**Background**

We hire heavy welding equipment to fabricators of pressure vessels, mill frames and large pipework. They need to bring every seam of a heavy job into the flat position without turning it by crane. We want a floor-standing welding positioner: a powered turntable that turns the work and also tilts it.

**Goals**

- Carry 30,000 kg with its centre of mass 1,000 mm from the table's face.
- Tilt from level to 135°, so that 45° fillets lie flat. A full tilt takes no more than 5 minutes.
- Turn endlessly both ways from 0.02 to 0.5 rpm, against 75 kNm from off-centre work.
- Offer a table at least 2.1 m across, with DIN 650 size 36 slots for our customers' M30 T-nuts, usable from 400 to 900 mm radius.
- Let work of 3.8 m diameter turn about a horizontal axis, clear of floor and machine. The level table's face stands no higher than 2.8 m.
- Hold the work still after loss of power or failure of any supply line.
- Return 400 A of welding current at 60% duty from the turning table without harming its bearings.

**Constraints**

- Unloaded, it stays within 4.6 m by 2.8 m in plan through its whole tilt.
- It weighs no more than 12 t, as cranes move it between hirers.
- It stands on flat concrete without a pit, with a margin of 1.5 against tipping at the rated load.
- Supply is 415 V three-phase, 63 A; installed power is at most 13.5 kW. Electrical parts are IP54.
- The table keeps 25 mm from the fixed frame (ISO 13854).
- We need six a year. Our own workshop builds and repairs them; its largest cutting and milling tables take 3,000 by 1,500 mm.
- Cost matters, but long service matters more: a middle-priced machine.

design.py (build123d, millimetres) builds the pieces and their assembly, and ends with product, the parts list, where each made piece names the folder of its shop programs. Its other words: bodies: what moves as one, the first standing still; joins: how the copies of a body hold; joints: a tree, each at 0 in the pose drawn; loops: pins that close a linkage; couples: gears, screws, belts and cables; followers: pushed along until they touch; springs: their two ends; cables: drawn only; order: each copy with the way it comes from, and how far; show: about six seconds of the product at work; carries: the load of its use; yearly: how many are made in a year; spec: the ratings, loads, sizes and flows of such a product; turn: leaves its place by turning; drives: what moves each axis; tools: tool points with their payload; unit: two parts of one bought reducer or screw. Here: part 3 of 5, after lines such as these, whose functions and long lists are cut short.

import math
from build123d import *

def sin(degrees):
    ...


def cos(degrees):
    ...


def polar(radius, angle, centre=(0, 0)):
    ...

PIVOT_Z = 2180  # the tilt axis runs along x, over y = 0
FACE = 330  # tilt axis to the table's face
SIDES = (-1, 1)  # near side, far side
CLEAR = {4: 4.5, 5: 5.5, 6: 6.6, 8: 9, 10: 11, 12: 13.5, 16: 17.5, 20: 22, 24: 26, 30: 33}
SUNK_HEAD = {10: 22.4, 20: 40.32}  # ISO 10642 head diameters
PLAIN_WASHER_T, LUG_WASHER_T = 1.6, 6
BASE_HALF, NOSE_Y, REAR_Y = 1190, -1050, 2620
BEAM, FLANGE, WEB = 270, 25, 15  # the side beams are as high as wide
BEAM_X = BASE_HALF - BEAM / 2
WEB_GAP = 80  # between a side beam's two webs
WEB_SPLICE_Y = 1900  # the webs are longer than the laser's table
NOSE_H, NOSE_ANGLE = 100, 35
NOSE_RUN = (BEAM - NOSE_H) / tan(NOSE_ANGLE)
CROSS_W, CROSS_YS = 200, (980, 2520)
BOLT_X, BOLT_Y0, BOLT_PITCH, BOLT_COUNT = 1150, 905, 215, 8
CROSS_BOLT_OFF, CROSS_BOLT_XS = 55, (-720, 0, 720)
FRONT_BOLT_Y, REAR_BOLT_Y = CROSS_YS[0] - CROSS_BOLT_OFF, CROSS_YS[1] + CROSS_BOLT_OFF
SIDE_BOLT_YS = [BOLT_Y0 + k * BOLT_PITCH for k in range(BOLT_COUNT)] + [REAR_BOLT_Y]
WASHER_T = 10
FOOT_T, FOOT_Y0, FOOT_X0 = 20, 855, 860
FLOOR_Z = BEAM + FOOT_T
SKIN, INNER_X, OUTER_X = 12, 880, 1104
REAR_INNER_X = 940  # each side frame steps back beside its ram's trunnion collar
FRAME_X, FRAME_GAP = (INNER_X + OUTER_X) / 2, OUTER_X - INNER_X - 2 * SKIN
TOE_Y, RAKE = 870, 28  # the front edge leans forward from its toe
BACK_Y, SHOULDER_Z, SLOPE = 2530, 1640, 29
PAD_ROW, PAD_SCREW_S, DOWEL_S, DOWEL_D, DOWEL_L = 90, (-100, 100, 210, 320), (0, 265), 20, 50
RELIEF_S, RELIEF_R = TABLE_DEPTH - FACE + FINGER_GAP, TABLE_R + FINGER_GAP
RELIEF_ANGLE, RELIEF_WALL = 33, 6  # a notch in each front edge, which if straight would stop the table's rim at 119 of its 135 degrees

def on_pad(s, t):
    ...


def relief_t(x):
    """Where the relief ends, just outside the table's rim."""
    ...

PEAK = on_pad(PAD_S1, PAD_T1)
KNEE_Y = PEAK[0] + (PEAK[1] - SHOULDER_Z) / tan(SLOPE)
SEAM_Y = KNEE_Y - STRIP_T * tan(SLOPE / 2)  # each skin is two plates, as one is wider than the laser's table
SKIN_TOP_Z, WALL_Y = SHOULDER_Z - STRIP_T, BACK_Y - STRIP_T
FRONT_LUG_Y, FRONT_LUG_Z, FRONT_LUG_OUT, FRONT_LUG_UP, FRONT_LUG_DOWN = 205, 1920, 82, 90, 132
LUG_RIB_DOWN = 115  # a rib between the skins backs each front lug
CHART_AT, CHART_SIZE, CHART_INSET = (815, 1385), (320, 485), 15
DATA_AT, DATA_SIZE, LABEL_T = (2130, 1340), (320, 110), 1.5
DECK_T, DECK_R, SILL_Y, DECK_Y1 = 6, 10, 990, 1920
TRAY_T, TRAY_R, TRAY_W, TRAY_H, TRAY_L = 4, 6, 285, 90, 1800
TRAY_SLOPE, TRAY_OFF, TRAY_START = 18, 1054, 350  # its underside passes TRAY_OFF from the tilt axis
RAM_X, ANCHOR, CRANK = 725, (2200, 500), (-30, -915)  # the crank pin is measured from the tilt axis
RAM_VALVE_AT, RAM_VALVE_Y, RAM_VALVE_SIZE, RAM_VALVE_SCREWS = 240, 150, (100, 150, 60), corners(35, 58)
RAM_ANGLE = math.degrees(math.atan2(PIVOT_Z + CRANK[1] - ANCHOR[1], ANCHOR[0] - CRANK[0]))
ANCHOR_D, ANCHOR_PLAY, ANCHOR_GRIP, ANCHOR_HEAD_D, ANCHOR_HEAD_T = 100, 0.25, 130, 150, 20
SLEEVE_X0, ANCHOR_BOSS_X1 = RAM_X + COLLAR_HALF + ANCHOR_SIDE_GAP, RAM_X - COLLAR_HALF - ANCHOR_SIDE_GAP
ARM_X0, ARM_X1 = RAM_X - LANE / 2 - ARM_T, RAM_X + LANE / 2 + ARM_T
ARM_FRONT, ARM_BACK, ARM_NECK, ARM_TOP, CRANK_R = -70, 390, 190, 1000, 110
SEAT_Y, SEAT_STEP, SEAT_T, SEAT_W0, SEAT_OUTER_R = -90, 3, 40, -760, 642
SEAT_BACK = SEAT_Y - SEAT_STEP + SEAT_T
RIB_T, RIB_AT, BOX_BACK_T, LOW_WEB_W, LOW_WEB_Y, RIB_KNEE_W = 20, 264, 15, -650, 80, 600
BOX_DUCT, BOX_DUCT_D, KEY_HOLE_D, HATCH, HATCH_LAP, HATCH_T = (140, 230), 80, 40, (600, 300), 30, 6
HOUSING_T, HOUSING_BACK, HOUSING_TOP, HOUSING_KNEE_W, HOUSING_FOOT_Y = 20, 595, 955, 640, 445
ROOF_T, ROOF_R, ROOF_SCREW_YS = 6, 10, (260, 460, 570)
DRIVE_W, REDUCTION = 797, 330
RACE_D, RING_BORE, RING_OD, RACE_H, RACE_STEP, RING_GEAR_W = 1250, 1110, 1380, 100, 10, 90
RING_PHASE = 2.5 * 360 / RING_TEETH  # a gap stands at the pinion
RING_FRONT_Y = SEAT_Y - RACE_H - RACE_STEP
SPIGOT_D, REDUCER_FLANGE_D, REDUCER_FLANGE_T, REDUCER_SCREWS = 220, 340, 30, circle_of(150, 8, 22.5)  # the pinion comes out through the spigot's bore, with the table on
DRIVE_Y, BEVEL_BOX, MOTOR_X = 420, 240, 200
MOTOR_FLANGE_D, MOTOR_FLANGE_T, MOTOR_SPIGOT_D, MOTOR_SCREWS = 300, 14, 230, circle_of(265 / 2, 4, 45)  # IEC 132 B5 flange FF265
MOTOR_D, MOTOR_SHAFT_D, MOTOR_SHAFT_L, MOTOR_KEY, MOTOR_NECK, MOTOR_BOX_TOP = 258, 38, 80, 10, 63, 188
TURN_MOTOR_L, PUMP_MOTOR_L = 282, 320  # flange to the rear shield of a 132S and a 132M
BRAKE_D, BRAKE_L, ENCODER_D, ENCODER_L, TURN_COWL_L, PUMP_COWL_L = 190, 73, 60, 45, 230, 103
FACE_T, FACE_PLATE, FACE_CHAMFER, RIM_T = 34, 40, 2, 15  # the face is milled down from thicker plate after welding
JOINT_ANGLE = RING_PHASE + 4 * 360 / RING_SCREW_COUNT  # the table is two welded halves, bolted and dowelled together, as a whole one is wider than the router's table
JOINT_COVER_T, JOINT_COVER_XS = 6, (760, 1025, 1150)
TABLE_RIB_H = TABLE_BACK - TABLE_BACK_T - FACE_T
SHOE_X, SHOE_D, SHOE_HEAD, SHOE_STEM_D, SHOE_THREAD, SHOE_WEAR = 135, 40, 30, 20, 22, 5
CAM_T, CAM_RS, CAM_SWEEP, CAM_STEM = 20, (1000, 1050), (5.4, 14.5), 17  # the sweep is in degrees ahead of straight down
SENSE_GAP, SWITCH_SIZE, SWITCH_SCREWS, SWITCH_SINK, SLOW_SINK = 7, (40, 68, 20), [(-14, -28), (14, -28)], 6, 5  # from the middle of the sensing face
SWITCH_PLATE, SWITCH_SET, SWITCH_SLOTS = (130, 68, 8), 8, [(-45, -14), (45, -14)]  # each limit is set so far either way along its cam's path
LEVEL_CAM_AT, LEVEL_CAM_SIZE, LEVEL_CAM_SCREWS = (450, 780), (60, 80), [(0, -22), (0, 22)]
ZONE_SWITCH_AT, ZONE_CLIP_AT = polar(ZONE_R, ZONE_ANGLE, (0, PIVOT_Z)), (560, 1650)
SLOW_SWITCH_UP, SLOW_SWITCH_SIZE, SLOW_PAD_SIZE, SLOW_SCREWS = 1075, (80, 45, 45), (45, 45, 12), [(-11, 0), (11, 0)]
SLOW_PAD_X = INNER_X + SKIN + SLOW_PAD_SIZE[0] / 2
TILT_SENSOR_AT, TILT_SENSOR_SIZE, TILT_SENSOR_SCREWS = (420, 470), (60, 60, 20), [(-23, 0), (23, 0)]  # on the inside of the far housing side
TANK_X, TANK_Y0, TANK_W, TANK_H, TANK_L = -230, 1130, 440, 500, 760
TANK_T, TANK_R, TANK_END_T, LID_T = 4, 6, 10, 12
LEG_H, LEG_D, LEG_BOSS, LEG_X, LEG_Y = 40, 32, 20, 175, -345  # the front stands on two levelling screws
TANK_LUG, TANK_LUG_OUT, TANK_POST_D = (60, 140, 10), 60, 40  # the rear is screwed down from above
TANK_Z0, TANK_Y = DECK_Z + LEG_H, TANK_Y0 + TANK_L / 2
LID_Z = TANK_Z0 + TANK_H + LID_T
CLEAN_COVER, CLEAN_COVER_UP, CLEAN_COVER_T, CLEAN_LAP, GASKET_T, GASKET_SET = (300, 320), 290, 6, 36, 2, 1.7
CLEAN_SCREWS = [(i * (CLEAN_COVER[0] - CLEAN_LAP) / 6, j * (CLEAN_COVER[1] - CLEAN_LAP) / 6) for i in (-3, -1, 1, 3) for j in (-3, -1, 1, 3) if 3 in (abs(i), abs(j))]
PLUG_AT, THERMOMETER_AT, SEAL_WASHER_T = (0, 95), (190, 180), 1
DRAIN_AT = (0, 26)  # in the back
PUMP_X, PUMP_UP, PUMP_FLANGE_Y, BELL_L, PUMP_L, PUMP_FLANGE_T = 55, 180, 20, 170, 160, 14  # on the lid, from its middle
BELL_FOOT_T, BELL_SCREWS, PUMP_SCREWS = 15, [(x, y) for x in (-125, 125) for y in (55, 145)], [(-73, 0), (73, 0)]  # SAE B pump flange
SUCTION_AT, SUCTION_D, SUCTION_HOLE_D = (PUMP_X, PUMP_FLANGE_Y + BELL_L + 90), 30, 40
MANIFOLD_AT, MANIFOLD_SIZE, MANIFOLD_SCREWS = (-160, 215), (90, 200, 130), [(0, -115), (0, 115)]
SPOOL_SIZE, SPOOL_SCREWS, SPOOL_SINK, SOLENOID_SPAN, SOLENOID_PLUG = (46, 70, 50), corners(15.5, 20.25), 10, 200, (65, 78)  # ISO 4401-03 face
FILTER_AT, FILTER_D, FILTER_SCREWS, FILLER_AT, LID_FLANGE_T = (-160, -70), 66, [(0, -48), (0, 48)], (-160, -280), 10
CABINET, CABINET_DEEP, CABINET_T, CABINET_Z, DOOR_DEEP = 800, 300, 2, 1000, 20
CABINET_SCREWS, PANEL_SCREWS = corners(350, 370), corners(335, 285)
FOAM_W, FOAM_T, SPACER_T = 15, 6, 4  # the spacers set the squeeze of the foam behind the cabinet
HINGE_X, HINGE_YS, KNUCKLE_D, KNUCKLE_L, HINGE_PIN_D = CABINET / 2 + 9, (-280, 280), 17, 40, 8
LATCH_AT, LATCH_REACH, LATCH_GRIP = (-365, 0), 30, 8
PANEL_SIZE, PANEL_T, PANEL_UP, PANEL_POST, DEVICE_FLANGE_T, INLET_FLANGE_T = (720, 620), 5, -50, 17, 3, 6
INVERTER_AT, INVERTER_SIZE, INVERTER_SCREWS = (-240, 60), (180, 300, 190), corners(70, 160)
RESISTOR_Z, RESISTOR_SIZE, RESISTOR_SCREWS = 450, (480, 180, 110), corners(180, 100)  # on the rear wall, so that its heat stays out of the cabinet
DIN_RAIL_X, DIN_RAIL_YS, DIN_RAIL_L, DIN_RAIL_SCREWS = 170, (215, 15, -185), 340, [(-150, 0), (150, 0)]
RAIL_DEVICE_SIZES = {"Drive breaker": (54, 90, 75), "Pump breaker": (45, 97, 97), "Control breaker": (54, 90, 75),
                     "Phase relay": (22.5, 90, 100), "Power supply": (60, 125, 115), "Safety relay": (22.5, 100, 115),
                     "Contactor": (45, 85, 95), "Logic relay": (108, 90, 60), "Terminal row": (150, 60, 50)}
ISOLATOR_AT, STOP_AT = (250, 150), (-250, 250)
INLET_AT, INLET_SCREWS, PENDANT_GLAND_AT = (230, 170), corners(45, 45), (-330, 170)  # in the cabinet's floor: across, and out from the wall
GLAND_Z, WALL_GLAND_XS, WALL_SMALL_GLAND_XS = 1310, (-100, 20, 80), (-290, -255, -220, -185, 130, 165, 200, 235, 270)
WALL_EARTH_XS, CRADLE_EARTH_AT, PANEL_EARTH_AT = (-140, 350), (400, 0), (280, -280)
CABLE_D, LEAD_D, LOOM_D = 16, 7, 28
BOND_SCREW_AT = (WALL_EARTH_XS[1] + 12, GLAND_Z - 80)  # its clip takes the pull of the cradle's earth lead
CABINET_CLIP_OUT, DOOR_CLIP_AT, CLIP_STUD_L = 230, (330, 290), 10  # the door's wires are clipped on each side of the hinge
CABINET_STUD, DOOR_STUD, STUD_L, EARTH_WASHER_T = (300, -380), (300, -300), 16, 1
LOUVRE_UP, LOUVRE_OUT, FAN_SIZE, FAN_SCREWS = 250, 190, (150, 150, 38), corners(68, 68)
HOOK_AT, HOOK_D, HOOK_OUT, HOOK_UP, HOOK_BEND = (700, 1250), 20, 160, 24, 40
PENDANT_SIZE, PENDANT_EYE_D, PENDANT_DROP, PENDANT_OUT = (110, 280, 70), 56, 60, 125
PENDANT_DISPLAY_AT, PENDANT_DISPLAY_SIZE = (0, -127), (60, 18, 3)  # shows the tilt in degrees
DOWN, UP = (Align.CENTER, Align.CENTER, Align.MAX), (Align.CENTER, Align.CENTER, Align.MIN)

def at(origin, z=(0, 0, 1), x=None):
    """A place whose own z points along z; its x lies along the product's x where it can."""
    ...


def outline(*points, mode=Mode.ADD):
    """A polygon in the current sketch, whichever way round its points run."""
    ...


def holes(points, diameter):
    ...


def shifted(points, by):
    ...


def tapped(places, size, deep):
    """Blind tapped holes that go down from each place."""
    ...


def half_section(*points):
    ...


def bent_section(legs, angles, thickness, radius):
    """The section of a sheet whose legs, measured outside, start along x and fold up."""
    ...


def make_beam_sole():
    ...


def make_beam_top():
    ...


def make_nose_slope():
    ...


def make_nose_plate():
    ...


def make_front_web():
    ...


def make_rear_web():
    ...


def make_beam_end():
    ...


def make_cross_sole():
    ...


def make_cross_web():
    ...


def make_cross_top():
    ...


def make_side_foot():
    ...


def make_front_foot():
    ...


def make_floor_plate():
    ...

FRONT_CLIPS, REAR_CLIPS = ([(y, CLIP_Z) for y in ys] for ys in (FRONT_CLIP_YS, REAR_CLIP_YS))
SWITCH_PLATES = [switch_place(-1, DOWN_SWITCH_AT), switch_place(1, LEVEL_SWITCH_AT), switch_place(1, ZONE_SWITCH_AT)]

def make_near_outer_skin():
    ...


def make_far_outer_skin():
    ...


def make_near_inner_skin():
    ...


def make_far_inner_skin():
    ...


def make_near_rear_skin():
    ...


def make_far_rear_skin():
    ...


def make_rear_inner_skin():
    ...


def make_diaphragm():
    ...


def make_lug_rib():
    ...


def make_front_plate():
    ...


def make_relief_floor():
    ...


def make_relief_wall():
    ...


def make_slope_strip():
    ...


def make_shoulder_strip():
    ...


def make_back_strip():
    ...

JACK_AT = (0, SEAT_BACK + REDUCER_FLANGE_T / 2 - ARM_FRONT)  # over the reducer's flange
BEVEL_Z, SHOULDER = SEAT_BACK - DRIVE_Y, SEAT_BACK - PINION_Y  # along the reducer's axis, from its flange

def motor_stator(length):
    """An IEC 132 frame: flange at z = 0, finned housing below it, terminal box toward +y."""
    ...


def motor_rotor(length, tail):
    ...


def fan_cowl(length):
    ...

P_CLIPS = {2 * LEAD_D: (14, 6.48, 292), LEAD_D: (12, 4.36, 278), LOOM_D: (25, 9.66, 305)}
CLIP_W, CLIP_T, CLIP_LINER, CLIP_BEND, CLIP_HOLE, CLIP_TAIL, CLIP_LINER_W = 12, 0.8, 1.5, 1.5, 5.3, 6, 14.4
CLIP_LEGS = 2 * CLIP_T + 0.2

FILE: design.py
def clip_band(bundle):
    loop, bend, screw = bundle / 2 + CLIP_LINER + CLIP_T / 2, CLIP_BEND + CLIP_T / 2, P_CLIPS[bundle][0]
    middle, upper = loop + CLIP_T / 2, CLIP_LEGS - CLIP_T / 2
    fall = math.degrees(math.asin((middle - upper - bend) / (loop + bend)))
    knee = (loop + bend) * cos(fall)
    with BuildPart() as band:
        with BuildLine(Plane.XZ) as path:
            Line((screw + CLIP_TAIL, CLIP_T / 2), (0, CLIP_T / 2))
            CenterArc((0, middle), loop, -90, -270 - fall)
            CenterArc((knee, upper + bend), bend, 180 - fall, 90 + fall)
            Line((knee, upper), (screw + CLIP_TAIL, upper))
        with BuildSketch(Plane(origin=(screw + CLIP_TAIL, 0, CLIP_T / 2), x_dir=(0, 1, 0), z_dir=(-1, 0, 0))):
            Rectangle(CLIP_W, CLIP_T)
        sweep(path=path.line)
        with Locations((screw, 0)):
            Cylinder(CLIP_HOLE / 2, 10, mode=Mode.SUBTRACT)
        fillet(band.edges().filter_by(Axis.Z).group_by(Axis.X)[-1], 0.4 * CLIP_W)
    return band.part


def clip_liner(bundle):
    _, straight, arc = P_CLIPS[bundle]
    with BuildPart() as liner:
        with BuildSketch(Plane.YZ) as channel:
            with Locations((0, CLIP_LINER / 2)):
                Rectangle(CLIP_LINER_W, 2 * CLIP_T + CLIP_LINER)
            with Locations((0, CLIP_T / 2)):
                Rectangle(CLIP_W + 0.1, CLIP_T + 0.1, mode=Mode.SUBTRACT)
            with Locations((0, -0.5)):
                Rectangle(CLIP_W - 4, 1.2, mode=Mode.SUBTRACT)
        extrude(amount=straight)
        revolve(channel.sketch, axis=Axis((0, 0, bundle / 2 + CLIP_LINER + CLIP_T), (0, 1, 0)), revolution_arc=arc)
        split(bisect_by=Plane.XY)
    return liner.part


def make_twin_clip():
    return clip_band(2 * LEAD_D)


def make_twin_clip_liner():
    return clip_liner(2 * LEAD_D)


def make_lead_clip():
    return clip_band(LEAD_D)


def make_lead_clip_liner():
    return clip_liner(LEAD_D)


def make_loom_clip():
    return clip_band(LOOM_D)


def make_loom_clip_liner():
    return clip_liner(LOOM_D)


GROMMET_LIP, GROMMET_GRIP = 4, 0.4


def grommet(hole, bore, length):
    """A flanged rubber bush that is pushed into a plate from z = 0 down."""
    with BuildPart() as bush:
        revolve(half_section((bore, -length), (hole + GROMMET_GRIP, -length, 1.5), (hole + GROMMET_GRIP, 0), (hole + 16, 0), (hole + 16, GROMMET_LIP, 1.5), (bore, GROMMET_LIP)), Axis.Z)
    return bush.part


def make_duct_grommet():
    return grommet(BOX_DUCT_D, BOX_DUCT_D - 12, RIB_T + GROMMET_LIP)


def make_key_hole_plug():
    return grommet(KEY_HOLE_D, 0, SEAT_T / 2)


def make_suction_grommet():
    return grommet(SUCTION_HOLE_D, SUCTION_D, LID_T + GROMMET_LIP)


def make_slow_pad():
    with BuildPart() as pad:
        with BuildSketch():
            Rectangle(*SLOW_PAD_SIZE[:2])
            holes(SLOW_SCREWS, 5)
        extrude(amount=SLOW_PAD_SIZE[2])
    return pad.part


SLOW_REACH = SLOW_PAD_X - ARM_X1 - CAM_T - SENSE_GAP


def make_slow_switch():
    with BuildPart() as switch:
        with Locations((SLOW_REACH, 0, 0)):
            Box(*SLOW_SWITCH_SIZE, align=(Align.MAX, Align.CENTER, Align.MIN))
        chamfer(switch.edges().filter_by(Axis.X), 3)
        with Locations(at((0, SLOW_SWITCH_SIZE[1] / 2, SLOW_SWITCH_SIZE[2] / 2), (0, 1, 0))):  # M12 plug
            Cylinder(8, 28, align=UP)
        with Locations(*[(x, y, SLOW_SWITCH_SIZE[2]) for x, y in SLOW_SCREWS]):
            CounterBoreHole(CLEAR[5] / 2, 5, SLOW_SINK)
    return switch.part


# ================================================================ power pack
TANK_HALF_LEGS = (TANK_H, TANK_W / 2)
TANK_BODY_L = TANK_L - 2 * TANK_END_T
TANK_POST_H, TANK_POST_THREAD = LEG_H + DECK_T - TANK_LUG[2], 20
TANK_LEG, TANK_POST = ([(0, 0), (d, 0, 1), (d, high, 1), (0, high)] for d, high in ((LEG_D, LEG_BOSS), (TANK_POST_D, TANK_POST_H)))


def make_tank_half():
    with BuildPart() as half:
        extrude(bent_section(TANK_HALF_LEGS, [90], TANK_T, TANK_R), TANK_BODY_L / 2, both=True)
    return half.part


def tank_end():
    with BuildSketch() as end:
        Rectangle(TANK_W, TANK_H, align=(Align.CENTER, Align.MIN))
        fillet(end.vertices().group_by(Axis.Y)[0], TANK_R + TANK_T)
    return end.sketch


def make_tank_front():
    with BuildPart() as front:
        with BuildSketch():
            add(tank_end())
            with Locations((0, CLEAN_COVER_UP)):
                RectangleRounded(CLEAN_COVER[0] - 2 * CLEAN_LAP, CLEAN_COVER[1] - 2 * CLEAN_LAP, 20, mode=Mode.SUBTRACT)
            holes(shifted(CLEAN_SCREWS, (0, CLEAN_COVER_UP)), 8)
            holes([PLUG_AT, THERMOMETER_AT], 20)  # M20 x 1.5 ports
        extrude(amount=TANK_END_T)
    return front.part


def make_tank_back():
    with BuildPart() as back:
        with BuildSketch():
            add(tank_end())
            holes([DRAIN_AT], 20)  # M20 x 1.5 port
        extrude(amount=TANK_END_T)
    return back.part


LID_SCREWS = {10: shifted(BELL_SCREWS, (PUMP_X, PUMP_FLANGE_Y)), 8: shifted(MANIFOLD_SCREWS, MANIFOLD_AT) + shifted(FILTER_SCREWS, FILTER_AT)}


def make_tank_lid():
    with BuildPart() as lid:
        with BuildSketch():
            Rectangle(TANK_W, TANK_L)
            for size, points in LID_SCREWS.items():
                holes(points, size)
            holes([FILLER_AT], 20)
            holes([FILTER_AT], FILTER_D + 2)
            holes([SUCTION_AT], SUCTION_HOLE_D)
        extrude(amount=LID_T)
    return lid.part


def make_tank_leg():
    with BuildPart() as leg:
        revolve(half_section(*TANK_LEG), Axis.Z)
        Cylinder(16 / 2, LEG_BOSS, align=UP, mode=Mode.SUBTRACT)
    return leg.part


def make_tank_lug():
    with BuildPart() as lug:
        with BuildSketch():
            with Locations((0, TANK_LUG[0] / 2)):
                RectangleRounded(*TANK_LUG[:2], 10, align=(Align.CENTER, Align.MAX))
            holes([(0, 0)], CLEAR[16])  # wide for its M12 screw, as the posts are welded
        extrude(amount=TANK_LUG[2])
    return lug.part


def make_tank_post():
    with BuildPart() as post:
        revolve(half_section(*TANK_POST), Axis.Z)
        tapped([(0, 0, TANK_POST_H)], 12, TANK_POST_THREAD)
    return post.part


def make_tank_cover():
    with BuildPart() as cover:
        with BuildSketch():
            RectangleRounded(*CLEAN_COVER, 15)
            holes(CLEAN_SCREWS, CLEAR[8])
        extrude(amount=CLEAN_COVER_T)
    return cover.part


def make_tank_gasket():
    with BuildPart() as gasket:
        with BuildSketch():
            RectangleRounded(*CLEAN_COVER, 15)
            RectangleRounded(CLEAN_COVER[0] - 2 * CLEAN_LAP, CLEAN_COVER[1] - 2 * CLEAN_LAP, 20, mode=Mode.SUBTRACT)
            holes(CLEAN_SCREWS, CLEAR[8])
        extrude(amount=GASKET_T)
    return gasket.part


def make_drain_plug():
    with BuildPart() as plug:
        revolve(half_section((0, -12), (20, -12, 1), (20, 0), (44, 0), (44, 8, 2), (0, 8)), Axis.Z)
        with BuildSketch():
            RegularPolygon(12, 6, major_radius=False)
        extrude(amount=24)
    return plug.part


def make_thermometer():
    with BuildPart() as dial:
        revolve(half_section((0, -90), (8, -90), (8, -12), (20, -12, 1), (20, 0), (24, 0), (24, 30), (68, 30, 3), (68, 52, 2), (58, 52), (58, 48), (14, 48), (14, 51), (0, 51)), Axis.Z)
        with BuildSketch():
            RegularPolygon(13.5, 6, major_radius=False)
        extrude(amount=12)
    return dial.part


def make_filler():
    with BuildPart() as filler:
        revolve(half_section((0, -14), (20, -14, 1), (20, 0), (32, 0), (32, 20), (70, 20), (70, 60, 8), (0, 60)), Axis.Z)
    return filler.part


def make_return_filter():
    with BuildPart() as case:
        revolve(half_section((0, -220), (FILTER_D, -220, 6), (FILTER_D, 0), (FILTER_D + 8, 0), (FILTER_D + 8, 75, 6), (0, 75)), Axis.Z)
        with BuildSketch():
            SlotOverall(124, FILTER_D + 12, rotation=90)
            holes(FILTER_SCREWS, CLEAR[8])
        extrude(amount=LID_FLANGE_T)
    return case.part


def make_manifold():
    width, length, height = MANIFOLD_SIZE
    with BuildPart() as block:
        Box(width, length, height, align=UP)
        with BuildSketch():
            Rectangle(width, length + 60)
            holes(MANIFOLD_SCREWS, CLEAR[8])
        extrude(amount=LID_FLANGE_T)
        with Locations(*[(x, y, height) for x, y in SPOOL_SCREWS]):
            Cylinder(2.5, 14, align=DOWN, mode=Mode.SUBTRACT)
        with Locations(at((0, -length / 2, 105), (0, -1, 0))):  # relief valve
            Cylinder(12, 6, align=UP)
    return block.part


def make_solenoid_valve():
    with BuildPart() as valve:
        Box(*SPOOL_SIZE, align=UP)
        with Locations((0, 0, 25)):
            Cylinder(22, SOLENOID_SPAN, rotation=(90, 0, 0))
        with Locations(*[(0, way * SOLENOID_PLUG[0], SOLENOID_PLUG[1]) for way in (-1, 1)]):  # EN 175301-803 plugs
            Box(28, 28, 36, align=DOWN)
        with Locations(*[(x, y, SPOOL_SIZE[2]) for x, y in SPOOL_SCREWS]):
            CounterBoreHole(CLEAR[5] / 2, 5, SPOOL_SINK)
    return valve.part


def make_pump_motor():
    return motor_stator(PUMP_MOTOR_L)


def make_pump_rotor():
    with BuildPart() as rotor:
        add(motor_rotor(PUMP_MOTOR_L, [(30, 0), (30, 40), (52, 40), (52, 80)]))
        with Locations((0, 0, -PUMP_MOTOR_L - 60)):
            with PolarLocations(60, 7):
                Box(80, 3, 40)
    return rotor.part


def make_pump_cowl():
    return fan_cowl(PUMP_COWL_L)


PUMP_SPIGOT_D, PUMP_SHAFT_D, PUMP_SHAFT_L, PUMP_KEY, SET_SCREW_L = 101.6, 22.2, 41, 6.35, 20
PUMP_SHAFT = [(0, -PUMP_SHAFT_L), (PUMP_SHAFT_D, -PUMP_SHAFT_L), (PUMP_SHAFT_D, 40), (52, 40), (52, 120), (PUMP_SHAFT_D, 120), (PUMP_SHAFT_D, 145), (0, 145)]  # with its driving gears
SET_SCREW = at((0, -MOTOR_SHAFT_D / 2 - SET_SCREW_L, 55), (0, -1, 0))

def make_bell_housing():
    with BuildPart() as bell:
        revolve(half_section((0, 0), (MOTOR_FLANGE_D, 0), (MOTOR_FLANGE_D, 24), (220, 24), (180, BELL_L), (0, BELL_L)), Axis.Z)
        with Locations((0, -PUMP_UP, 0)):  # foot and its web
            Box(290, BELL_FOOT_T, BELL_L, align=(Align.CENTER, Align.MIN, Align.MIN))
            Box(120, PUMP_UP, BELL_L, align=(Align.CENTER, Align.MIN, Align.MIN))
        revolve(half_section((0, 0), (MOTOR_SPIGOT_D + 0.1, 0), (MOTOR_SPIGOT_D + 0.1, 5), (190, 5), (150, BELL_L - 26), (PUMP_SPIGOT_D + 0.1, BELL_L - 26), (PUMP_SPIGOT_D + 0.1, BELL_L), (0, BELL_L)), Axis.Z, mode=Mode.SUBTRACT)
        with Locations(*MOTOR_SCREWS):
            Cylinder(6, 24, align=UP, mode=Mode.SUBTRACT)
        with Locations(*[(x, y, BELL_L) for x, y in PUMP_SCREWS]):
            Cylinder(6, 24, align=DOWN, mode=Mode.SUBTRACT)
        with Locations(*[at((x, -PUMP_UP, z), (0, 1, 0)) for x, z in BELL_SCREWS]):
            Cylinder(CLEAR[10] / 2, BELL_FOOT_T, align=UP, mode=Mode.SUBTRACT)
    return bell.part


def make_pump_coupling():
    with BuildPart() as coupling:
        revolve(half_section((MOTOR_SHAFT_D, 30, 0.5), (80, 30, 2), (80, BELL_L - 14, 2), (PUMP_SHAFT_D + 0.1, BELL_L - 14, 0.5), (PUMP_SHAFT_D + 0.1, MOTOR_SHAFT_L), (MOTOR_SHAFT_D, MOTOR_SHAFT_L)), Axis.Z)
        Box(PUMP_KEY, PUMP_SHAFT_D / 2 + 3, BELL_L, align=(Align.CENTER, Align.MIN, Align.MIN), mode=Mode.SUBTRACT)
        with Locations(SET_SCREW):
            Cylinder(4, 2 * SET_SCREW_L + 8, mode=Mode.SUBTRACT)
        Box(MOTOR_KEY, MOTOR_SHAFT_D / 2 + 3.3, MOTOR_SHAFT_L, align=(Align.CENTER, Align.MIN, Align.MIN), mode=Mode.SUBTRACT)
    return coupling.part


def make_set_screw():  # ISO 4026
    with BuildPart() as screw:
        revolve(shank(8, SET_SCREW_L), Axis.Z)
        extrude(key_socket(0, 4, 5), 5, mode=Mode.SUBTRACT)
    return screw.part


def make_pump():
    with BuildPart() as pump:
        with BuildSketch():
            SlotOverall(176, 120)
            holes(PUMP_SCREWS, CLEAR[12])
        extrude(amount=PUMP_FLANGE_T)
        with BuildSketch():
            RectangleRounded(110, 140, 30)
        extrude(amount=PUMP_L)
        Cylinder(PUMP_SPIGOT_D / 2, 9, align=DOWN)
        revolve(half_section(*[(d and d + 0.1, z + way * 0.1) for (d, z), way in zip(PUMP_SHAFT, (0, 0, -1, -1, 1, 1, 1, 1))]), Axis.Z, mode=Mode.SUBTRACT)
    return pump.part


def make_pump_shaft():
    with BuildPart() as shaft:
        revolve(half_section(*PUMP_SHAFT), Axis.Z)
        with Locations((0, 0, 2 - PUMP_SHAFT_L)):
            Box(PUMP_KEY, PUMP_SHAFT_D / 2 + 2.8, 24, align=(Align.CENTER, Align.MIN, Align.MIN))
    return shaft.part


# ================================================================ controls
CABINET_FLOOR = at((0, -CABINET / 2, 0), (0, -1, 0))  # its x runs across the cabinet, its y out from the wall
CABINET_FAN = at((CABINET / 2 - CABINET_T, -LOUVRE_UP, LOUVRE_OUT), (-1, 0, 0))
CABINET_CLIP_STUD = at((CABINET / 2 - CABINET_T, 0, CABINET_CLIP_OUT), (-1, 0, 0), (0, 0, -1))
DOOR_CLIP_STUD = at((*DOOR_CLIP_AT, DOOR_DEEP - CABINET_T), (0, 0, -1), (-1, 0, 0))


def make_cabinet():
    with BuildPart() as box:
        Box(CABINET, CABINET, CABINET_DEEP, align=UP)
        with Locations((0, 0, CABINET_T)):
            Box(CABINET - 2 * CABINET_T, CABINET - 2 * CABINET_T, CABINET_DEEP, align=UP, mode=Mode.SUBTRACT)
        with Locations(*[at((HINGE_X, y, CABINET_DEEP), (0, 1, 0)) for y in HINGE_YS]):  # lift-off hinges, each with a stop for the open door
            Cylinder(KNUCKLE_D / 2, KNUCKLE_L, align=DOWN)
            Cylinder(HINGE_PIN_D / 2, KNUCKLE_L - 5, align=UP)
            Box(HINGE_X - CABINET / 2, DOOR_DEEP, KNUCKLE_L, align=(Align.MAX, Align.MIN, Align.MAX))
            with Locations((CABINET / 2 - HINGE_X, DOOR_DEEP)):
                Box(KNUCKLE_L, 10, KNUCKLE_L, align=(Align.MIN, Align.MIN, Align.MAX))
        with Locations((-CABINET / 2, LATCH_AT[1], CABINET_DEEP)):  # the latch's keeper
            Box(15, 30, LATCH_GRIP, align=(Align.MIN, Align.CENTER, Align.MAX))
        with Locations(*[(x, y + PANEL_UP, PANEL_POST) for x, y in PANEL_SCREWS]):
            Cylinder(9, PANEL_POST, align=DOWN)
            Cylinder(3, PANEL_POST - CABINET_T, align=DOWN, mode=Mode.SUBTRACT)
        with BuildSketch():
            with Locations(*CABINET_SCREWS):
                Circle(CLEAR[8] / 2)
            with Locations((0, GLAND_Z - CABINET_Z)):  # the wall's glands open in here
                RectangleRounded(620, 60, 10)
        extrude(amount=CABINET_T, mode=Mode.SUBTRACT)
        with Locations(CABINET_FLOOR):  # gland plate, with the inlet's and the pendant's holes
            with Locations((0, INLET_AT[1])):
                Box(CABINET - 60, 130, 8, align=DOWN)
            for points, diameter in (([INLET_AT], 90), (shifted(INLET_SCREWS, INLET_AT), 6), ([PENDANT_GLAND_AT], 25)):
                with Locations(*points):
                    Cylinder(diameter / 2, 8, align=DOWN, mode=Mode.SUBTRACT)
        with Locations(*[(side * CABINET / 2, -side * LOUVRE_UP + k * 14, LOUVRE_OUT) for side in SIDES for k in range(-4, 5)]):  # filtered louvres
            Box(3 * CABINET_T, 8, 120, mode=Mode.SUBTRACT)
        with Locations(*[CABINET_FAN * Pos(x, y) for x, y in FAN_SCREWS]):
            Cylinder(CLEAR[5] / 2, CABINET_T, align=DOWN, mode=Mode.SUBTRACT)
        with Locations((*CABINET_STUD, CABINET_T)):  # earth stud
            Cylinder(4, STUD_L, align=UP)
        with Locations(CABINET_CLIP_STUD):
            Cylinder(2.5, CLIP_STUD_L, align=UP)
    return box.part


def make_cabinet_door():
    with BuildPart() as door:
        Box(CABINET, CABINET, DOOR_DEEP, align=UP)
        Box(CABINET - 2 * CABINET_T, CABINET - 2 * CABINET_T, DOOR_DEEP - CABINET_T, align=UP, mode=Mode.SUBTRACT)
        with Locations(*[at((HINGE_X, y, 0), (0, 1, 0)) for y in HINGE_YS]):
            Cylinder(KNUCKLE_D / 2, KNUCKLE_L, align=UP)
            Box(HINGE_X - CABINET / 2, KNUCKLE_D / 2, KNUCKLE_L, align=(Align.MAX, Align.MAX, Align.MIN))
            Cylinder(HINGE_PIN_D / 2 + 0.1, KNUCKLE_L, align=UP, mode=Mode.SUBTRACT)
        with Locations((*LATCH_AT, DOOR_DEEP + 4)):  # the latch's housing
            Cylinder(14, 4, align=DOWN)
            Cylinder(11, DOOR_DEEP + LATCH_GRIP + 3.9, align=DOWN)
            Cylinder(6.05, DOOR_DEEP + LATCH_GRIP + 4, align=DOWN, mode=Mode.SUBTRACT)
        with Locations(ISOLATOR_AT, STOP_AT):
            Cylinder(22.3 / 2, DOOR_DEEP, align=UP, mode=Mode.SUBTRACT)
        with Locations((*DOOR_STUD, DOOR_DEEP - CABINET_T)):  # earth stud
            Cylinder(4, STUD_L, align=DOWN)
        with Locations(DOOR_CLIP_STUD):
            Cylinder(2.5, CLIP_STUD_L, align=UP)
    return door.part


def make_door_latch():
    with BuildPart() as latch:
        revolve(half_section((0, -LATCH_GRIP), (12, -LATCH_GRIP), (12, DOOR_DEEP + 4), (20, DOOR_DEEP + 4), (20, DOOR_DEEP + 6), (0, DOOR_DEEP + 6)), Axis.Z)
        with Locations((0, 0, DOOR_DEEP + 6)):  # square for the key
            Box(8, 8, 8, align=UP)
        with BuildSketch(Plane.XY.offset(-LATCH_GRIP)):
            with Locations((8, 0)):
                RectangleRounded(LATCH_REACH + 8, 16, 4, align=(Align.MAX, Align.CENTER))
        extrude(amount=-4)
    return latch.part


def make_cabinet_foam():
    with BuildPart() as foam:
        with BuildSketch():
            Rectangle(CABINET, CABINET)
            Rectangle(CABINET - 2 * FOAM_W, CABINET - 2 * FOAM_W, mode=Mode.SUBTRACT)
        extrude(amount=FOAM_T)
    return foam.part


def make_cabinet_fan():
    with BuildPart() as fan:
        with BuildSketch():
            RectangleRounded(*FAN_SIZE[:2], 6)
            holes([(0, 0)], FAN_SIZE[0] - 8)
            holes(FAN_SCREWS, 5)
        extrude(amount=FAN_SIZE[2])
        with Locations((0, 0, FAN_SIZE[2])):  # motor and its struts
            Cylinder(26, FAN_SIZE[2] - 4, align=DOWN)
            with PolarLocations(0, 2, angular_range=180):
                Box(FAN_SIZE[0], 6, 3, align=DOWN)
        with Locations((0, 0, 18)):
            with PolarLocations(45, 7):
                Box(46, 2, 26)
    return fan.part


DEVICE_HOLES = shifted(INVERTER_SCREWS, INVERTER_AT)
RAIL_HOLES = [p for y in DIN_RAIL_YS for p in shifted(DIN_RAIL_SCREWS, (DIN_RAIL_X, y))]


def make_panel():
    with BuildPart() as panel:
        with BuildSketch():
            RectangleRounded(*PANEL_SIZE, 10)
            holes(PANEL_SCREWS, CLEAR[6])
            holes([*DEVICE_HOLES, *RAIL_HOLES, PANEL_EARTH_AT], 5)
        extrude(amount=PANEL_T)
    return panel.part


def footed_box(size, screws, thread):
    """A device that is screwed down by its two flanges."""
    with BuildPart() as device:
        Box(*size, align=UP)
        chamfer(device.edges().group_by(Axis.Z)[-1], 4)
        with BuildSketch():
            Rectangle(size[0], size[1] + 40)
            holes(screws, CLEAR[thread])
        extrude(amount=DEVICE_FLANGE_T)
    return device.part


def make_inverter():
    with BuildPart() as inverter:
        add(footed_box(INVERTER_SIZE, INVERTER_SCREWS, 5))
        with Locations((0, 70, INVERTER_SIZE[2])):  # keypad
            Box(80, 100, 10, align=UP)
        with Locations((0, INVERTER_SIZE[1] / 2, 40)):  # heat sink
            with GridLocations(14, 1, 11, 1):
                Box(8, 60, 50, mode=Mode.SUBTRACT)
    return inverter.part


def make_braking_resistor():
    with BuildPart() as resistor:
        add(footed_box(RESISTOR_SIZE, RESISTOR_SCREWS, 8))
        with Locations((0, 0, RESISTOR_SIZE[2])):  # the cage's slots
            with GridLocations(20, 1, 21, 1):
                Box(6, RESISTOR_SIZE[1] - 40, 20, align=DOWN, mode=Mode.SUBTRACT)
    return resistor.part


def make_din_rail():  # EN 60715 top-hat rail, 35 x 7.5
    with BuildPart() as rail:
        with BuildSketch(Plane.YZ):
            outline((-13.5, 0), (13.5, 0), (13.5, 6.5), (17.5, 6.5), (17.5, 7.5), (12.5, 7.5), (12.5, 1), (-12.5, 1), (-12.5, 7.5), (-17.5, 7.5), (-17.5, 6.5), (-13.5, 6.5))
        extrude(amount=DIN_RAIL_L / 2, both=True)
        with Locations(*DIN_RAIL_SCREWS):
            Cylinder(CLEAR[5] / 2, 1, align=UP, mode=Mode.SUBTRACT)
    return rail.part


def rail_device(width, height, depth):
    """A module that clips on the rail, with terminal shoulders above and below its front."""
    with BuildPart() as device:
        with BuildSketch(Plane.YZ):
            half = [(0, 7.5), (17.5, 7.5), (17.5, 6.5), (16.9, 6.5), (17.9, 3), (height / 2, 3), (height / 2, 0.7 * depth), (height / 4, 0.7 * depth), (height / 4, depth), (0, depth)]
            outline(*half[1:-1], *[(-y, z) for y, z in half[-2:0:-1]])
        extrude(amount=width / 2, both=True)
    return device.part


def make_drive_breaker():
    return rail_device(*RAIL_DEVICE_SIZES["Drive breaker"])


def make_pump_breaker():
    return rail_device(*RAIL_DEVICE_SIZES["Pump breaker"])


def make_control_breaker():
    return rail_device(*RAIL_DEVICE_SIZES["Control breaker"])


def make_phase_relay():
    return rail_device(*RAIL_DEVICE_SIZES["Phase relay"])


def make_power_supply():
    return rail_device(*RAIL_DEVICE_SIZES["Power supply"])


def make_safety_relay():
    return rail_device(*RAIL_DEVICE_SIZES["Safety relay"])


def make_contactor():
    return rail_device(*RAIL_DEVICE_SIZES["Contactor"])


def make_logic_relay():
    return rail_device(*RAIL_DEVICE_SIZES["Logic relay"])


def make_terminal_row():
    return rail_device(*RAIL_DEVICE_SIZES["Terminal row"])


def make_isolator():
    with BuildPart() as handle:
        revolve(half_section((0, -16), (22, -16, 1), (22, 0), (66, 0), (66, 22, 4), (0, 22)), Axis.Z)
        with Locations((0, 0, 22)):
            Box(16, 60, 26, align=UP)
    return handle.part


def make_isolator_body():
    with BuildPart() as body:
        Box(70, 80, 75, align=DOWN)
        Cylinder(11, 16, align=DOWN, mode=Mode.SUBTRACT)
    return body.part


def make_stop_button():
    with BuildPart() as button:
        revolve(half_section((0, -16), (22, -16, 1), (22, 0), (29.5, 0), (29.5, 11), (22, 11), (22, 20), (40, 20), (40, 39, 6), (0, 39)), Axis.Z)
    return button.part


def make_stop_contacts():
    with BuildPart() as block:
        Box(30, 42, 48, align=DOWN)
        Cylinder(11, 16, align=DOWN, mode=Mode.SUBTRACT)
    return block.part


def make_inlet():  # IEC 60309, 63 A, five pins
    with BuildPart() as inlet:
        revolve(half_section((0, -40), (86, -40), (86, 0), (96, 0), (92, 100), (78, 100), (78, 30), (0, 30)), Axis.Z)
        with BuildSketch():
            RectangleRounded(110, 110, 8)
            holes(INLET_SCREWS, CLEAR[6])
        extrude(amount=INLET_FLANGE_T)
        with PolarLocations(18, 5):
            Cylinder(4, 90, align=UP)
    return inlet.part


def gland(thread, bore, across):
    with BuildPart() as body:
        revolve(half_section((bore, -10), (thread, -10, 0.8), (thread, 0), (across - 2, 0), (across - 2, across, 5), (bore, across)), Axis.Z)
        with BuildSketch():
            RegularPolygon(across / 2, 6, major_radius=False)
            holes([(0, 0)], bore)
        extrude(amount=7)
    return body.part


def make_gland():
    return gland(25, CABLE_D, 33)


def make_small_gland():
    return gland(16, LEAD_D, 22)


def make_return_socket():
    with BuildPart() as socket:
        revolve(half_section((0, -45), (14, -45), (14, -16), (25, -16, 1), (25, 0), (44, 0), (44, 28, 3), (13, 28), (13, 4), (0, 4)), Axis.Z)
    return socket.part


def make_hook():
    with BuildPart() as hook:
        with BuildLine():
            FilletPolyline((0, 0), (HOOK_OUT, 0), (HOOK_OUT + HOOK_UP, HOOK_UP), radius=HOOK_BEND)
        with BuildSketch(Plane.YZ):
            Circle(HOOK_D / 2)
        sweep()
    return hook.part


PENDANT_MIDDLE = -PENDANT_DROP - PENDANT_SIZE[1] / 2


def make_pendant():
    with BuildPart() as pendant:
        with Locations((0, PENDANT_MIDDLE, 0)):
            Box(*PENDANT_SIZE)
        fillet(pendant.edges().filter_by(Axis.Z), 14)
        with BuildSketch():  # hanging eye
            with Locations((0, -PENDANT_DROP / 2)):
                SlotCenterToCenter(PENDANT_DROP, PENDANT_EYE_D + 20, rotation=90)
            holes([(0, 0)], PENDANT_EYE_D)
        extrude(amount=10, both=True)
        with Locations(at((0, PENDANT_MIDDLE - PENDANT_SIZE[1] / 2, 0), (0, -1, 0))):
            Cone(16, 10, 50, align=UP)
    return pendant.part


def make_pendant_button():
    with BuildPart() as button:
        revolve(half_section((0, 0), (29, 0), (29, 9, 1), (23, 9), (23, 12, 1), (0, 12)), Axis.Z)
    return button.part


def make_pendant_knob():
    with BuildPart() as knob:
        revolve(half_section((0, 0), (36, 0), (36, 4), (26, 4), (24, 20, 2), (0, 20)), Axis.Z)
    return knob.part


def make_pendant_display():
    with BuildPart() as display:
        Box(*PENDANT_DISPLAY_SIZE, align=UP)
    return display.part


def make_pendant_stop():
    with BuildPart() as button:
        revolve(half_section((0, 0), (29.5, 0), (29.5, 11), (22, 11), (22, 20), (40, 20), (40, 39, 6), (0, 39)), Axis.Z)
    return button.part


# ================================================================ fasteners
def shank(size, length):
    return half_section((0, -length), (size, -length, min(0.6, size * 0.12)), (size, 0), (0, 0))


def key_socket(top, across, deep):
    with BuildSketch(Plane.XY.offset(top - deep)) as socket:
        RegularPolygon(across / 2, 6, major_radius=False)
    return socket.sketch


def cap_screw(size, length):  # ISO 4762
    head, key = {5: (8.5, 4), 6: (10, 5), 8: (13, 6), 10: (16, 8), 12: (18, 10), 16: (24, 14), 20: (30, 17), 24: (36, 19)}[size]
    with BuildPart() as screw:
        revolve(shank(size, length), Axis.Z)
        revolve(half_section((0, 0), (head, 0), (head, size, size / 12), (0, size)), Axis.Z)
        extrude(key_socket(size, key, 0.55 * size), size, mode=Mode.SUBTRACT)
    return screw.part


def button_screw(size, length):  # ISO 7380
    head, high, key = {5: (9.5, 2.75, 3), 8: (14, 4.4, 5), 10: (17.5, 5.5, 6)}[size]
    with BuildPart() as screw:
        revolve(shank(size, length), Axis.Z)
        revolve(half_section((0, 0), (head, 0), (head, 0.15 * high), (0.8 * head, 0.65 * high), (0.45 * head, high), (0, high)), Axis.Z)
        extrude(key_socket(high, key, 0.6 * high), size, mode=Mode.SUBTRACT)
    return screw.part


def sunk_screw(size, length):  # ISO 10642
    head, key = SUNK_HEAD[size], {10: 6, 20: 12}[size]
    with BuildPart() as screw:
        revolve(shank(size, length), Axis.Z)
        Cone(0, head / 2, head / 2, align=DOWN)
        extrude(key_socket(0, key, 0.4 * size), size, mode=Mode.SUBTRACT)
    return screw.part


def hexagon(across, high):
    with BuildPart() as head:
        with BuildSketch():
            RegularPolygon(across / 2, 6, major_radius=False)
        extrude(amount=high)
        bevel = across * 0.06
        revolve(half_section((0, 0), (across * 0.98, 0), (across * 1.18, bevel), (across * 1.18, high - bevel), (across * 0.98, high), (0, high)), Axis.Z, mode=Mode.INTERSECT)
    return head.part


def hex_bolt(size, length):  # ISO 4017
    with BuildPart() as bolt:
        add(hexagon(*{8: (13, 5.3), 10: (16, 6.4), 12: (18, 7.5), 16: (24, 10), 20: (30, 12.5), 30: (46, 18.7)}[size]))
        revolve(shank(size, length), Axis.Z)
    return bolt.part


def nut(size, across, high):  # ISO 4032, ISO 4035
    with BuildPart() as body:
        add(hexagon(across, high))
        Cylinder(size / 2, high, align=UP, mode=Mode.SUBTRACT)
    return body.part


def make_frame_washer():  # DIN 7349
    with BuildPart() as washer:
        revolve(half_section((31, 0), (68, 0), (68, WASHER_T, 1.5), (31, WASHER_T)), Axis.Z)
    return washer.part


def washer(bore, diameter, thickness):
    with BuildPart() as ring:
        revolve(half_section((bore, 0), (diameter, 0), (diameter, thickness), (bore, thickness)), Axis.Z)
    return ring.part


def make_plain_washer():  # ISO 7089
    return washer(8.4, 16, PLAIN_WASHER_T)


def make_lug_washer():  # DIN 7349
    return washer(13, 30, LUG_WASHER_T)


def make_cabinet_spacer():  # DIN 7349
    return washer(8.4, 21, SPACER_T)


def make_earth_washer():  # DIN 6798 A, drawn flat
    return washer(8.4, 15, EARTH_WASHER_T)


def make_bonded_seal():  # steel ring and rubber lip are drawn as one
    return washer(8.7, 14, SEAL_WASHER_T)


def make_dowel():  # ISO 8734
    with BuildPart() as dowel:
        revolve(half_section((0, 0), (DOWEL_D, 0, 2), (DOWEL_D, DOWEL_L, 2), (0, DOWEL_L)), Axis.Z)
    return dowel.part


# Socket screws and the table's joint bolts are class 10.9. All screws on rams, cradle, table and pump set go in with threadlocker, those through the tank's lid with thread sealant.
FASTENERS = {
    "Frame bolt": (hex_bolt, 30, 90), "Pad screw": (cap_screw, 24, 65), "Lock screw": (sunk_screw, 20, 90), "Anchor screw": (cap_screw, 12, 40),
    "Keeper screw": (hex_bolt, 10, 25), "Cam screw": (sunk_screw, 10, 35), "Valve screw": (cap_screw, 10, 80), "Chart screw": (button_screw, 5, 10),
    "Inner race screw": (cap_screw, 20, 140), "Geared race screw": (cap_screw, 20, 110), "Reducer screw": (cap_screw, 20, 60), "Flange screw": (hex_bolt, 12, 35),
    "Jack screw": (hex_bolt, 16, 60), "Joint bolt": (hex_bolt, 20, 90), "Joint cover screw": (button_screw, 10, 25), "Roof screw": (hex_bolt, 10, 25), "Cover screw": (button_screw, 8, 16), "Earth ring screw": (button_screw, 10, 30),
    "Holder screw": (cap_screw, 8, 40), "Switch screw": (cap_screw, 5, 20), "Valve body screw": (cap_screw, 5, 50), "Slow switch screw": (cap_screw, 5, 50), "Hold-down screw": (hex_bolt, 12, 30),
    "Bell screw": (cap_screw, 10, 25), "Lid screw": (cap_screw, 8, 20), "Cabinet screw": (cap_screw, 8, 16), "Resistor screw": (cap_screw, 8, 12),
    "Levelling screw": (hex_bolt, 16, 25), "Tank cover screw": (button_screw, 8, 20), "Switch plate screw": (cap_screw, 8, 20), "Earth screw": (hex_bolt, 8, 12), "Clip screw": (button_screw, 5, 10),
    "Lug screw": (hex_bolt, 10, 25), "Panel screw": (cap_screw, 6, 12), "Device screw": (button_screw, 5, 8), "Fan screw": (button_screw, 5, 12)}


def fastener(name):
    kind, size, length = FASTENERS[name]
    return kind(size, length)


def make_frame_nut():
    return nut(30, 46, 25.6)


def make_joint_nut():
    return nut(20, 30, 18)


def make_earth_nut():
    return nut(8, 13, 6.8)


def make_clip_nut():
    return nut(5, 8, 4.7)


def make_leg_nut():
    return nut(16, 24, 8)


def make_jack_nut():
    return nut(16, 24, 8)


def make_post_nut():
    return nut(16, 24, 14.8)


# ================================================================ places; of a pair, the near one comes first
X, Y, Z = (1, 0, 0), (0, 1, 0), (0, 0, 1)
NEAR, FRONT, BELOW = (-1, 0, 0), (0, -1, 0), (0, 0, -1)
OVER = Rot(180, 0, 0)


def copies(piece, places):
    return [place * piece for place in places]


def on(place, points, z=0, turned=Location()):
    return [place * Pos(x, y, z) * turned for x, y in points]


def around(place, count, then=Location(), first=0):
    return [place * Rot(0, 0, first + 360 * k / count) * then for k in range(count)]


def mirror_x(v):
    return -v.X, v.Y, v.Z


def flat_pair(place, thickness):
    """A plate on the far side, and the same plate turned over on the near side."""
    top = Plane(place * Pos(0, 0, thickness))
    return [at(mirror_x(top.origin), mirror_x(-top.z_dir), mirror_x(top.x_dir)), place]


def round_pair(place):
    """A turned piece on the far side, and the same piece facing the other way on the near side."""
    face = Plane(place)
    return [at(mirror_x(face.origin), mirror_x(face.z_dir), mirror_x(-face.x_dir)), place]


def upright(x, y=0, z=0):
    """A plate in side view, with its thickness toward +x."""
    return at((x, y, z), X)


def on_frames(point, z, x):
    return [at((side * FRAME_X, *point), z, x) for side in SIDES]


def on_beams(point, z, x):
    return [at((side * BEAM_X, *point), z, x) for side in SIDES]


def pad_places(t):
    return on_frames(on_pad(0, t), (0, -1, 1), (0, 1, 1))


def on_tray(along):
    """A point of the top edge of a tray's outer flange, in side view."""
    return polar(along, -TRAY_SLOPE, polar(TRAY_OFF - TRAY_H, 270 - TRAY_SLOPE, (0, PIVOT_Z)))


WEB_XS = [side * BEAM_X + off for side in SIDES for off in (-WEB_GAP / 2 - WEB, WEB_GAP / 2)]
FRAME_BOLTS = [(side * BOLT_X, y) for side in SIDES for y in SIDE_BOLT_YS] + [(x, y) for y in (FRONT_BOLT_Y, REAR_BOLT_Y) for x in CROSS_BOLT_XS]
RELIEF_WALL_PLACE = at((INNER_X + SKIN, *on_pad(RELIEF_S, relief_t(INNER_X + SKIN))), (cos(RELIEF_ANGLE), sin(RELIEF_ANGLE) * cos(45), -sin(RELIEF_ANGLE) * cos(45)),
                       (sin(RELIEF_ANGLE), -cos(RELIEF_ANGLE) * cos(45), cos(RELIEF_ANGLE) * cos(45)))
TRAY_DOWN = (0, -sin(TRAY_SLOPE), -cos(TRAY_SLOPE))
CHART, DATA_PLATE = (at((-OUTER_X, *spot), NEAR) for spot in (CHART_AT, DATA_AT))
ANCHOR_BOSSES = round_pair(at((ANCHOR_BOSS_X1, *ANCHOR), NEAR, FRONT))
SLEEVES = round_pair(upright(SLEEVE_X0, *ANCHOR))
ANCHOR_PINS = [place * Pos(0, 0, ANCHOR_GRIP) for place in SLEEVES + ANCHOR_BOSSES]
RAM_WAY = (0, -cos(RAM_ANGLE), sin(RAM_ANGLE))
BARRELS = [at((side * RAM_X, *ANCHOR), RAM_WAY) for side in SIDES]
LOAD_VALVES = [barrel * at((0, RAM_VALVE_Y, RAM_VALVE_AT), Y) for barrel in BARRELS]
CRANK_AT = (CRANK[0], PIVOT_Z + CRANK[1])
BEARINGS = round_pair(upright(FRAME_X, 0, PIVOT_Z))
CRADLE = Pos(0, 0, PIVOT_Z)
RING_PLATE = at((0, SEAT_BACK, PIVOT_Z), FRONT)
ROOF_Z = PIVOT_Z + HOUSING_TOP + ROOF_T
HATCH_FACE = at((0, ARM_BACK + HATCH_T, PIVOT_Z), Y)
REDUCER = RING_PLATE * Pos(0, DRIVE_W)
PINION = REDUCER * Pos(0, 0, SHOULDER)
JACK_SCREW = Pos(0, ARM_FRONT + JACK_AT[1], PIVOT_Z + DRIVE_W + REDUCER_FLANGE_D / 2 + FASTENERS["Jack screw"][2])
TURN_MOTOR = at((MOTOR_X, DRIVE_Y, PIVOT_Z + DRIVE_W), NEAR)
GEARED_RACE = at((0, SEAT_Y - RACE_STEP, PIVOT_Z), FRONT) * Rot(0, 0, RING_PHASE)
TABLE = at((0, -FACE, PIVOT_Z), FRONT) * Rot(0, 0, JOINT_ANGLE)
JOINT_WEBS = around(TABLE * Pos(0, 0, -FACE_T), 2, at((0, 0, 0), Y))
JOINT_COVERS = around(TABLE * Pos(0, 0, -FACE_T - TABLE_RIB_H - JOINT_COVER_T), 2)
EARTH_HUB_PLACE = at((0, RING_FRONT_Y, PIVOT_Z), Y)
CRANK_CAM = upright(-ARM_X1 - CAM_T, 0, PIVOT_Z)
LEVEL_CAM = CRADLE * upright(ARM_X1, *LEVEL_CAM_AT)
TILT_SENSOR = CRADLE * at((ARM_X1 - HOUSING_T, *TILT_SENSOR_AT), NEAR, FRONT)
LIMIT_SWITCHES = [plate * Pos(0, 0, SWITCH_PLATE[2]) for plate in SWITCH_PLATES]
CLIP_SCREWS = [[at((side * x, *spot), (-side, 0, 0), BELOW) for x, spots in ((REAR_INNER_X, REAR_CLIPS), (INNER_X, FRONT_CLIPS)) for spot in spots] for side in SIDES]
NEAR_CLIPS, FAR_CLIPS = ([screw * Pos(-P_CLIPS[2 * LEAD_D][0], 0) for screw in screws] for screws in CLIP_SCREWS)
ZONE_SCREW = at((INNER_X, *ZONE_CLIP_AT), NEAR, FRONT)
ZONE_CLIP = ZONE_SCREW * Pos(-P_CLIPS[LEAD_D][0], 0)
SLOW_PAD = at((-SLOW_PAD_X, *polar(SLOW_SWITCH_UP, 90 + RAKE, (TOE_Y, FLOOR_Z))), (0, -cos(RAKE), -sin(RAKE)))
SLOW_SWITCH = SLOW_PAD * Pos(0, 0, SLOW_PAD_SIZE[2])
TANK_FRONT = at((TANK_X, TANK_Y0, TANK_Z0), FRONT)
TANK_LEGS = [Pos(TANK_X + side * LEG_X, TANK_Y + LEG_Y, TANK_Z0 - LEG_BOSS) for side in SIDES]
TANK_LUGS = [Pos(TANK_X + side * LEG_X, TANK_Y0 + TANK_L + TANK_LUG_OUT, TANK_Z0 - TANK_LUG[2]) for side in SIDES]
TANK_COVER_SCREWS = on(TANK_FRONT, shifted(CLEAN_SCREWS, (0, CLEAN_COVER_UP)), GASKET_SET + CLEAN_COVER_T)
LID = Pos(TANK_X, TANK_Y, LID_Z)
MANIFOLD = LID * Pos(*MANIFOLD_AT)
SOLENOID_VALVE = MANIFOLD * Pos(0, 0, MANIFOLD_SIZE[2])
PUMP_MOTOR = LID * at((PUMP_X, PUMP_FLANGE_Y, PUMP_UP), Y, NEAR)
CABINET_BACK = at((0, BACK_Y + SPACER_T, CABINET_Z), Y, NEAR)
DOOR_FACE = CABINET_BACK * Pos(0, 0, CABINET_DEEP + DOOR_DEEP)
PANEL_FACE = CABINET_BACK * Pos(0, PANEL_UP, PANEL_POST + PANEL_T)
EARTH_STUDS = [CABINET_BACK * Pos(*CABINET_STUD, CABINET_T), DOOR_FACE * Pos(*DOOR_STUD, -CABINET_T) * OVER]
INLET = CABINET_BACK * CABINET_FLOOR * Pos(*INLET_AT)
PENDANT_GLAND = CABINET_BACK * CABINET_FLOOR * Pos(*PENDANT_GLAND_AT)
WALL_FRONT = at((0, WALL_Y, GLAND_Z), FRONT)
EARTH_SCREWS_AT = [at((WALL_EARTH_XS[0], BACK_Y, GLAND_Z), Y), WALL_FRONT * Pos(WALL_EARTH_XS[1], 0), at((CRADLE_EARTH_AT[0], ARM_BACK, PIVOT_Z + CRADLE_EARTH_AT[1]), Y)]
RESISTOR = at((0, WALL_Y, RESISTOR_Z), FRONT)
BOND_SCREW = at((BOND_SCREW_AT[0], WALL_Y, BOND_SCREW_AT[1]), FRONT)
BOND_CLIP = BOND_SCREW * Pos(-P_CLIPS[LEAD_D][0], 0)
LOOM_STUDS = [CABINET_BACK * CABINET_CLIP_STUD, DOOR_FACE * Pos(0, 0, -DOOR_DEEP) * DOOR_CLIP_STUD]
LOOM_CLIPS = [stud * Pos(-P_CLIPS[LOOM_D][0], 0) for stud in LOOM_STUDS]
PENDANT = at((HOOK_AT[0], BACK_Y + PENDANT_OUT, HOOK_AT[1] - (PENDANT_EYE_D - HOOK_D) / 2), Y, NEAR)
PENDANT_FACE = PENDANT * Pos(0, PENDANT_MIDDLE, PENDANT_SIZE[2] / 2)
ON_RAILS = {"Drive breaker": (0, [57]), "Pump breaker": (0, [112]), "Control breaker": (0, [167]), "Phase relay": (0, [210]), "Power supply": (0, [270]),  # rail, and places along it
            "Safety relay": (1, [45]), "Contactor": (1, [95, 145, 195, 275]), "Logic relay": (2, [87]), "Terminal row": (2, [230])}


def on_rail(name):
    return on(PANEL_FACE, [(x, DIN_RAIL_YS[ON_RAILS[name][0]]) for x in ON_RAILS[name][1]])


def shoe_places(y):
    return [at((side * SHOE_X, y, PIVOT_Z), Y, NEAR) for side in SIDES]


def under(depth):
    """So deep under the table's face."""
    return TABLE * Pos(0, 0, -depth)


if __name__ == "__main__":
    assembly = Compound(children=[
        *copies(make_beam_sole(), on_beams((NOSE_Y + FLANGE, FLANGE), Z, Y)),  # Beam sole
        *copies(make_beam_top(), flat_pair(at((BEAM_X, NOSE_Y + NOSE_RUN, BEAM), BELOW, Y), FLANGE)),  # Beam top

        *copies(make_nose_slope(), on_beams((NOSE_Y, NOSE_H), (0, -sin(NOSE_ANGLE), cos(NOSE_ANGLE)), (0, cos(NOSE_ANGLE), sin(NOSE_ANGLE)))),  # Nose slope
        *copies(make_nose_plate(), on_beams((NOSE_Y, 0), FRONT, Z)),  # Nose plate
        *copies(make_front_web(), [upright(x) for x in WEB_XS]),  # Front web
        *copies(make_rear_web(), [upright(x, WEB_SPLICE_Y, FLANGE) for x in WEB_XS]),  # Rear web
        *copies(make_beam_end(), on_beams((REAR_Y, BEAM / 2), FRONT, X)),  # Beam end
        *copies(make_cross_sole(), [Pos(0, y) for y in CROSS_YS]),  # Cross sole
        *copies(make_cross_web(), [at((0, y - WEB / 2, BEAM / 2), Y) for y in CROSS_YS]),  # Cross web
        *copies(make_cross_top(), [Pos(0, y, BEAM - FLANGE) * Rot(0, 0, turn) for y, turn in zip(CROSS_YS, (0, 180))]),  # Cross top
        *copies(make_side_foot(), flat_pair(Pos(0, 0, BEAM), FOOT_T)),  # Side foot
        Pos(0, 0, BEAM) * make_front_foot(),  # Front foot-1
        Pos(0, 0, BEAM) * make_floor_plate(),  # Floor plate-1
        upright(-OUTER_X) * make_near_outer_skin(),  # Near outer skin-1
        upright(OUTER_X - SKIN) * make_far_outer_skin(),  # Far outer skin-1
        upright(-INNER_X - SKIN) * make_near_inner_skin(),  # Near inner skin-1
        upright(INNER_X) * make_far_inner_skin(),  # Far inner skin-1
        upright(-OUTER_X) * make_near_rear_skin(),  # Near rear skin-1
        upright(OUTER_X - SKIN) * make_far_rear_skin(),  # Far rear skin-1
        *copies(make_rear_inner_skin(), flat_pair(upright(REAR_INNER_X), SKIN)),  # Rear inner skin
        *copies(make_diaphragm(), on_frames((SEAM_Y + SKIN / 2, FLOOR_Z), FRONT, X)),  # Diaphragm
        *copies(make_lug_rib(), on_frames((FRONT_LUG_Y + SKIN / 2, FRONT_LUG_Z - LUG_RIB_DOWN), FRONT, X)),  # Lug rib
        *copies(make_front_plate(), flat_pair(at((FRAME_X, TOE_Y, FLOOR_Z), (0, cos(RAKE), sin(RAKE)), (0, -sin(RAKE), cos(RAKE))), SKIN)),  # Front plate
        *copies(make_relief_floor(), flat_pair(at((FRAME_X, *on_pad(RELIEF_S + SKIN, 0)), (0, -1, -1), (0, 1, -1)), SKIN)),  # Relief floor
        *copies(make_relief_wall(), flat_pair(RELIEF_WALL_PLACE, RELIEF_WALL)),  # Relief wall
        *copies(make_slope_strip(), on_frames(PEAK, (0, sin(SLOPE), cos(SLOPE)), (0, cos(SLOPE), -sin(SLOPE)))),  # Slope strip
        *copies(make_shoulder_strip(), on_frames((KNEE_Y, SHOULDER_Z), Z, Y)),  # Shoulder strip
        *copies(make_back_strip(), on_frames((BACK_Y, FLOOR_Z), Y, Z)),  # Back strip
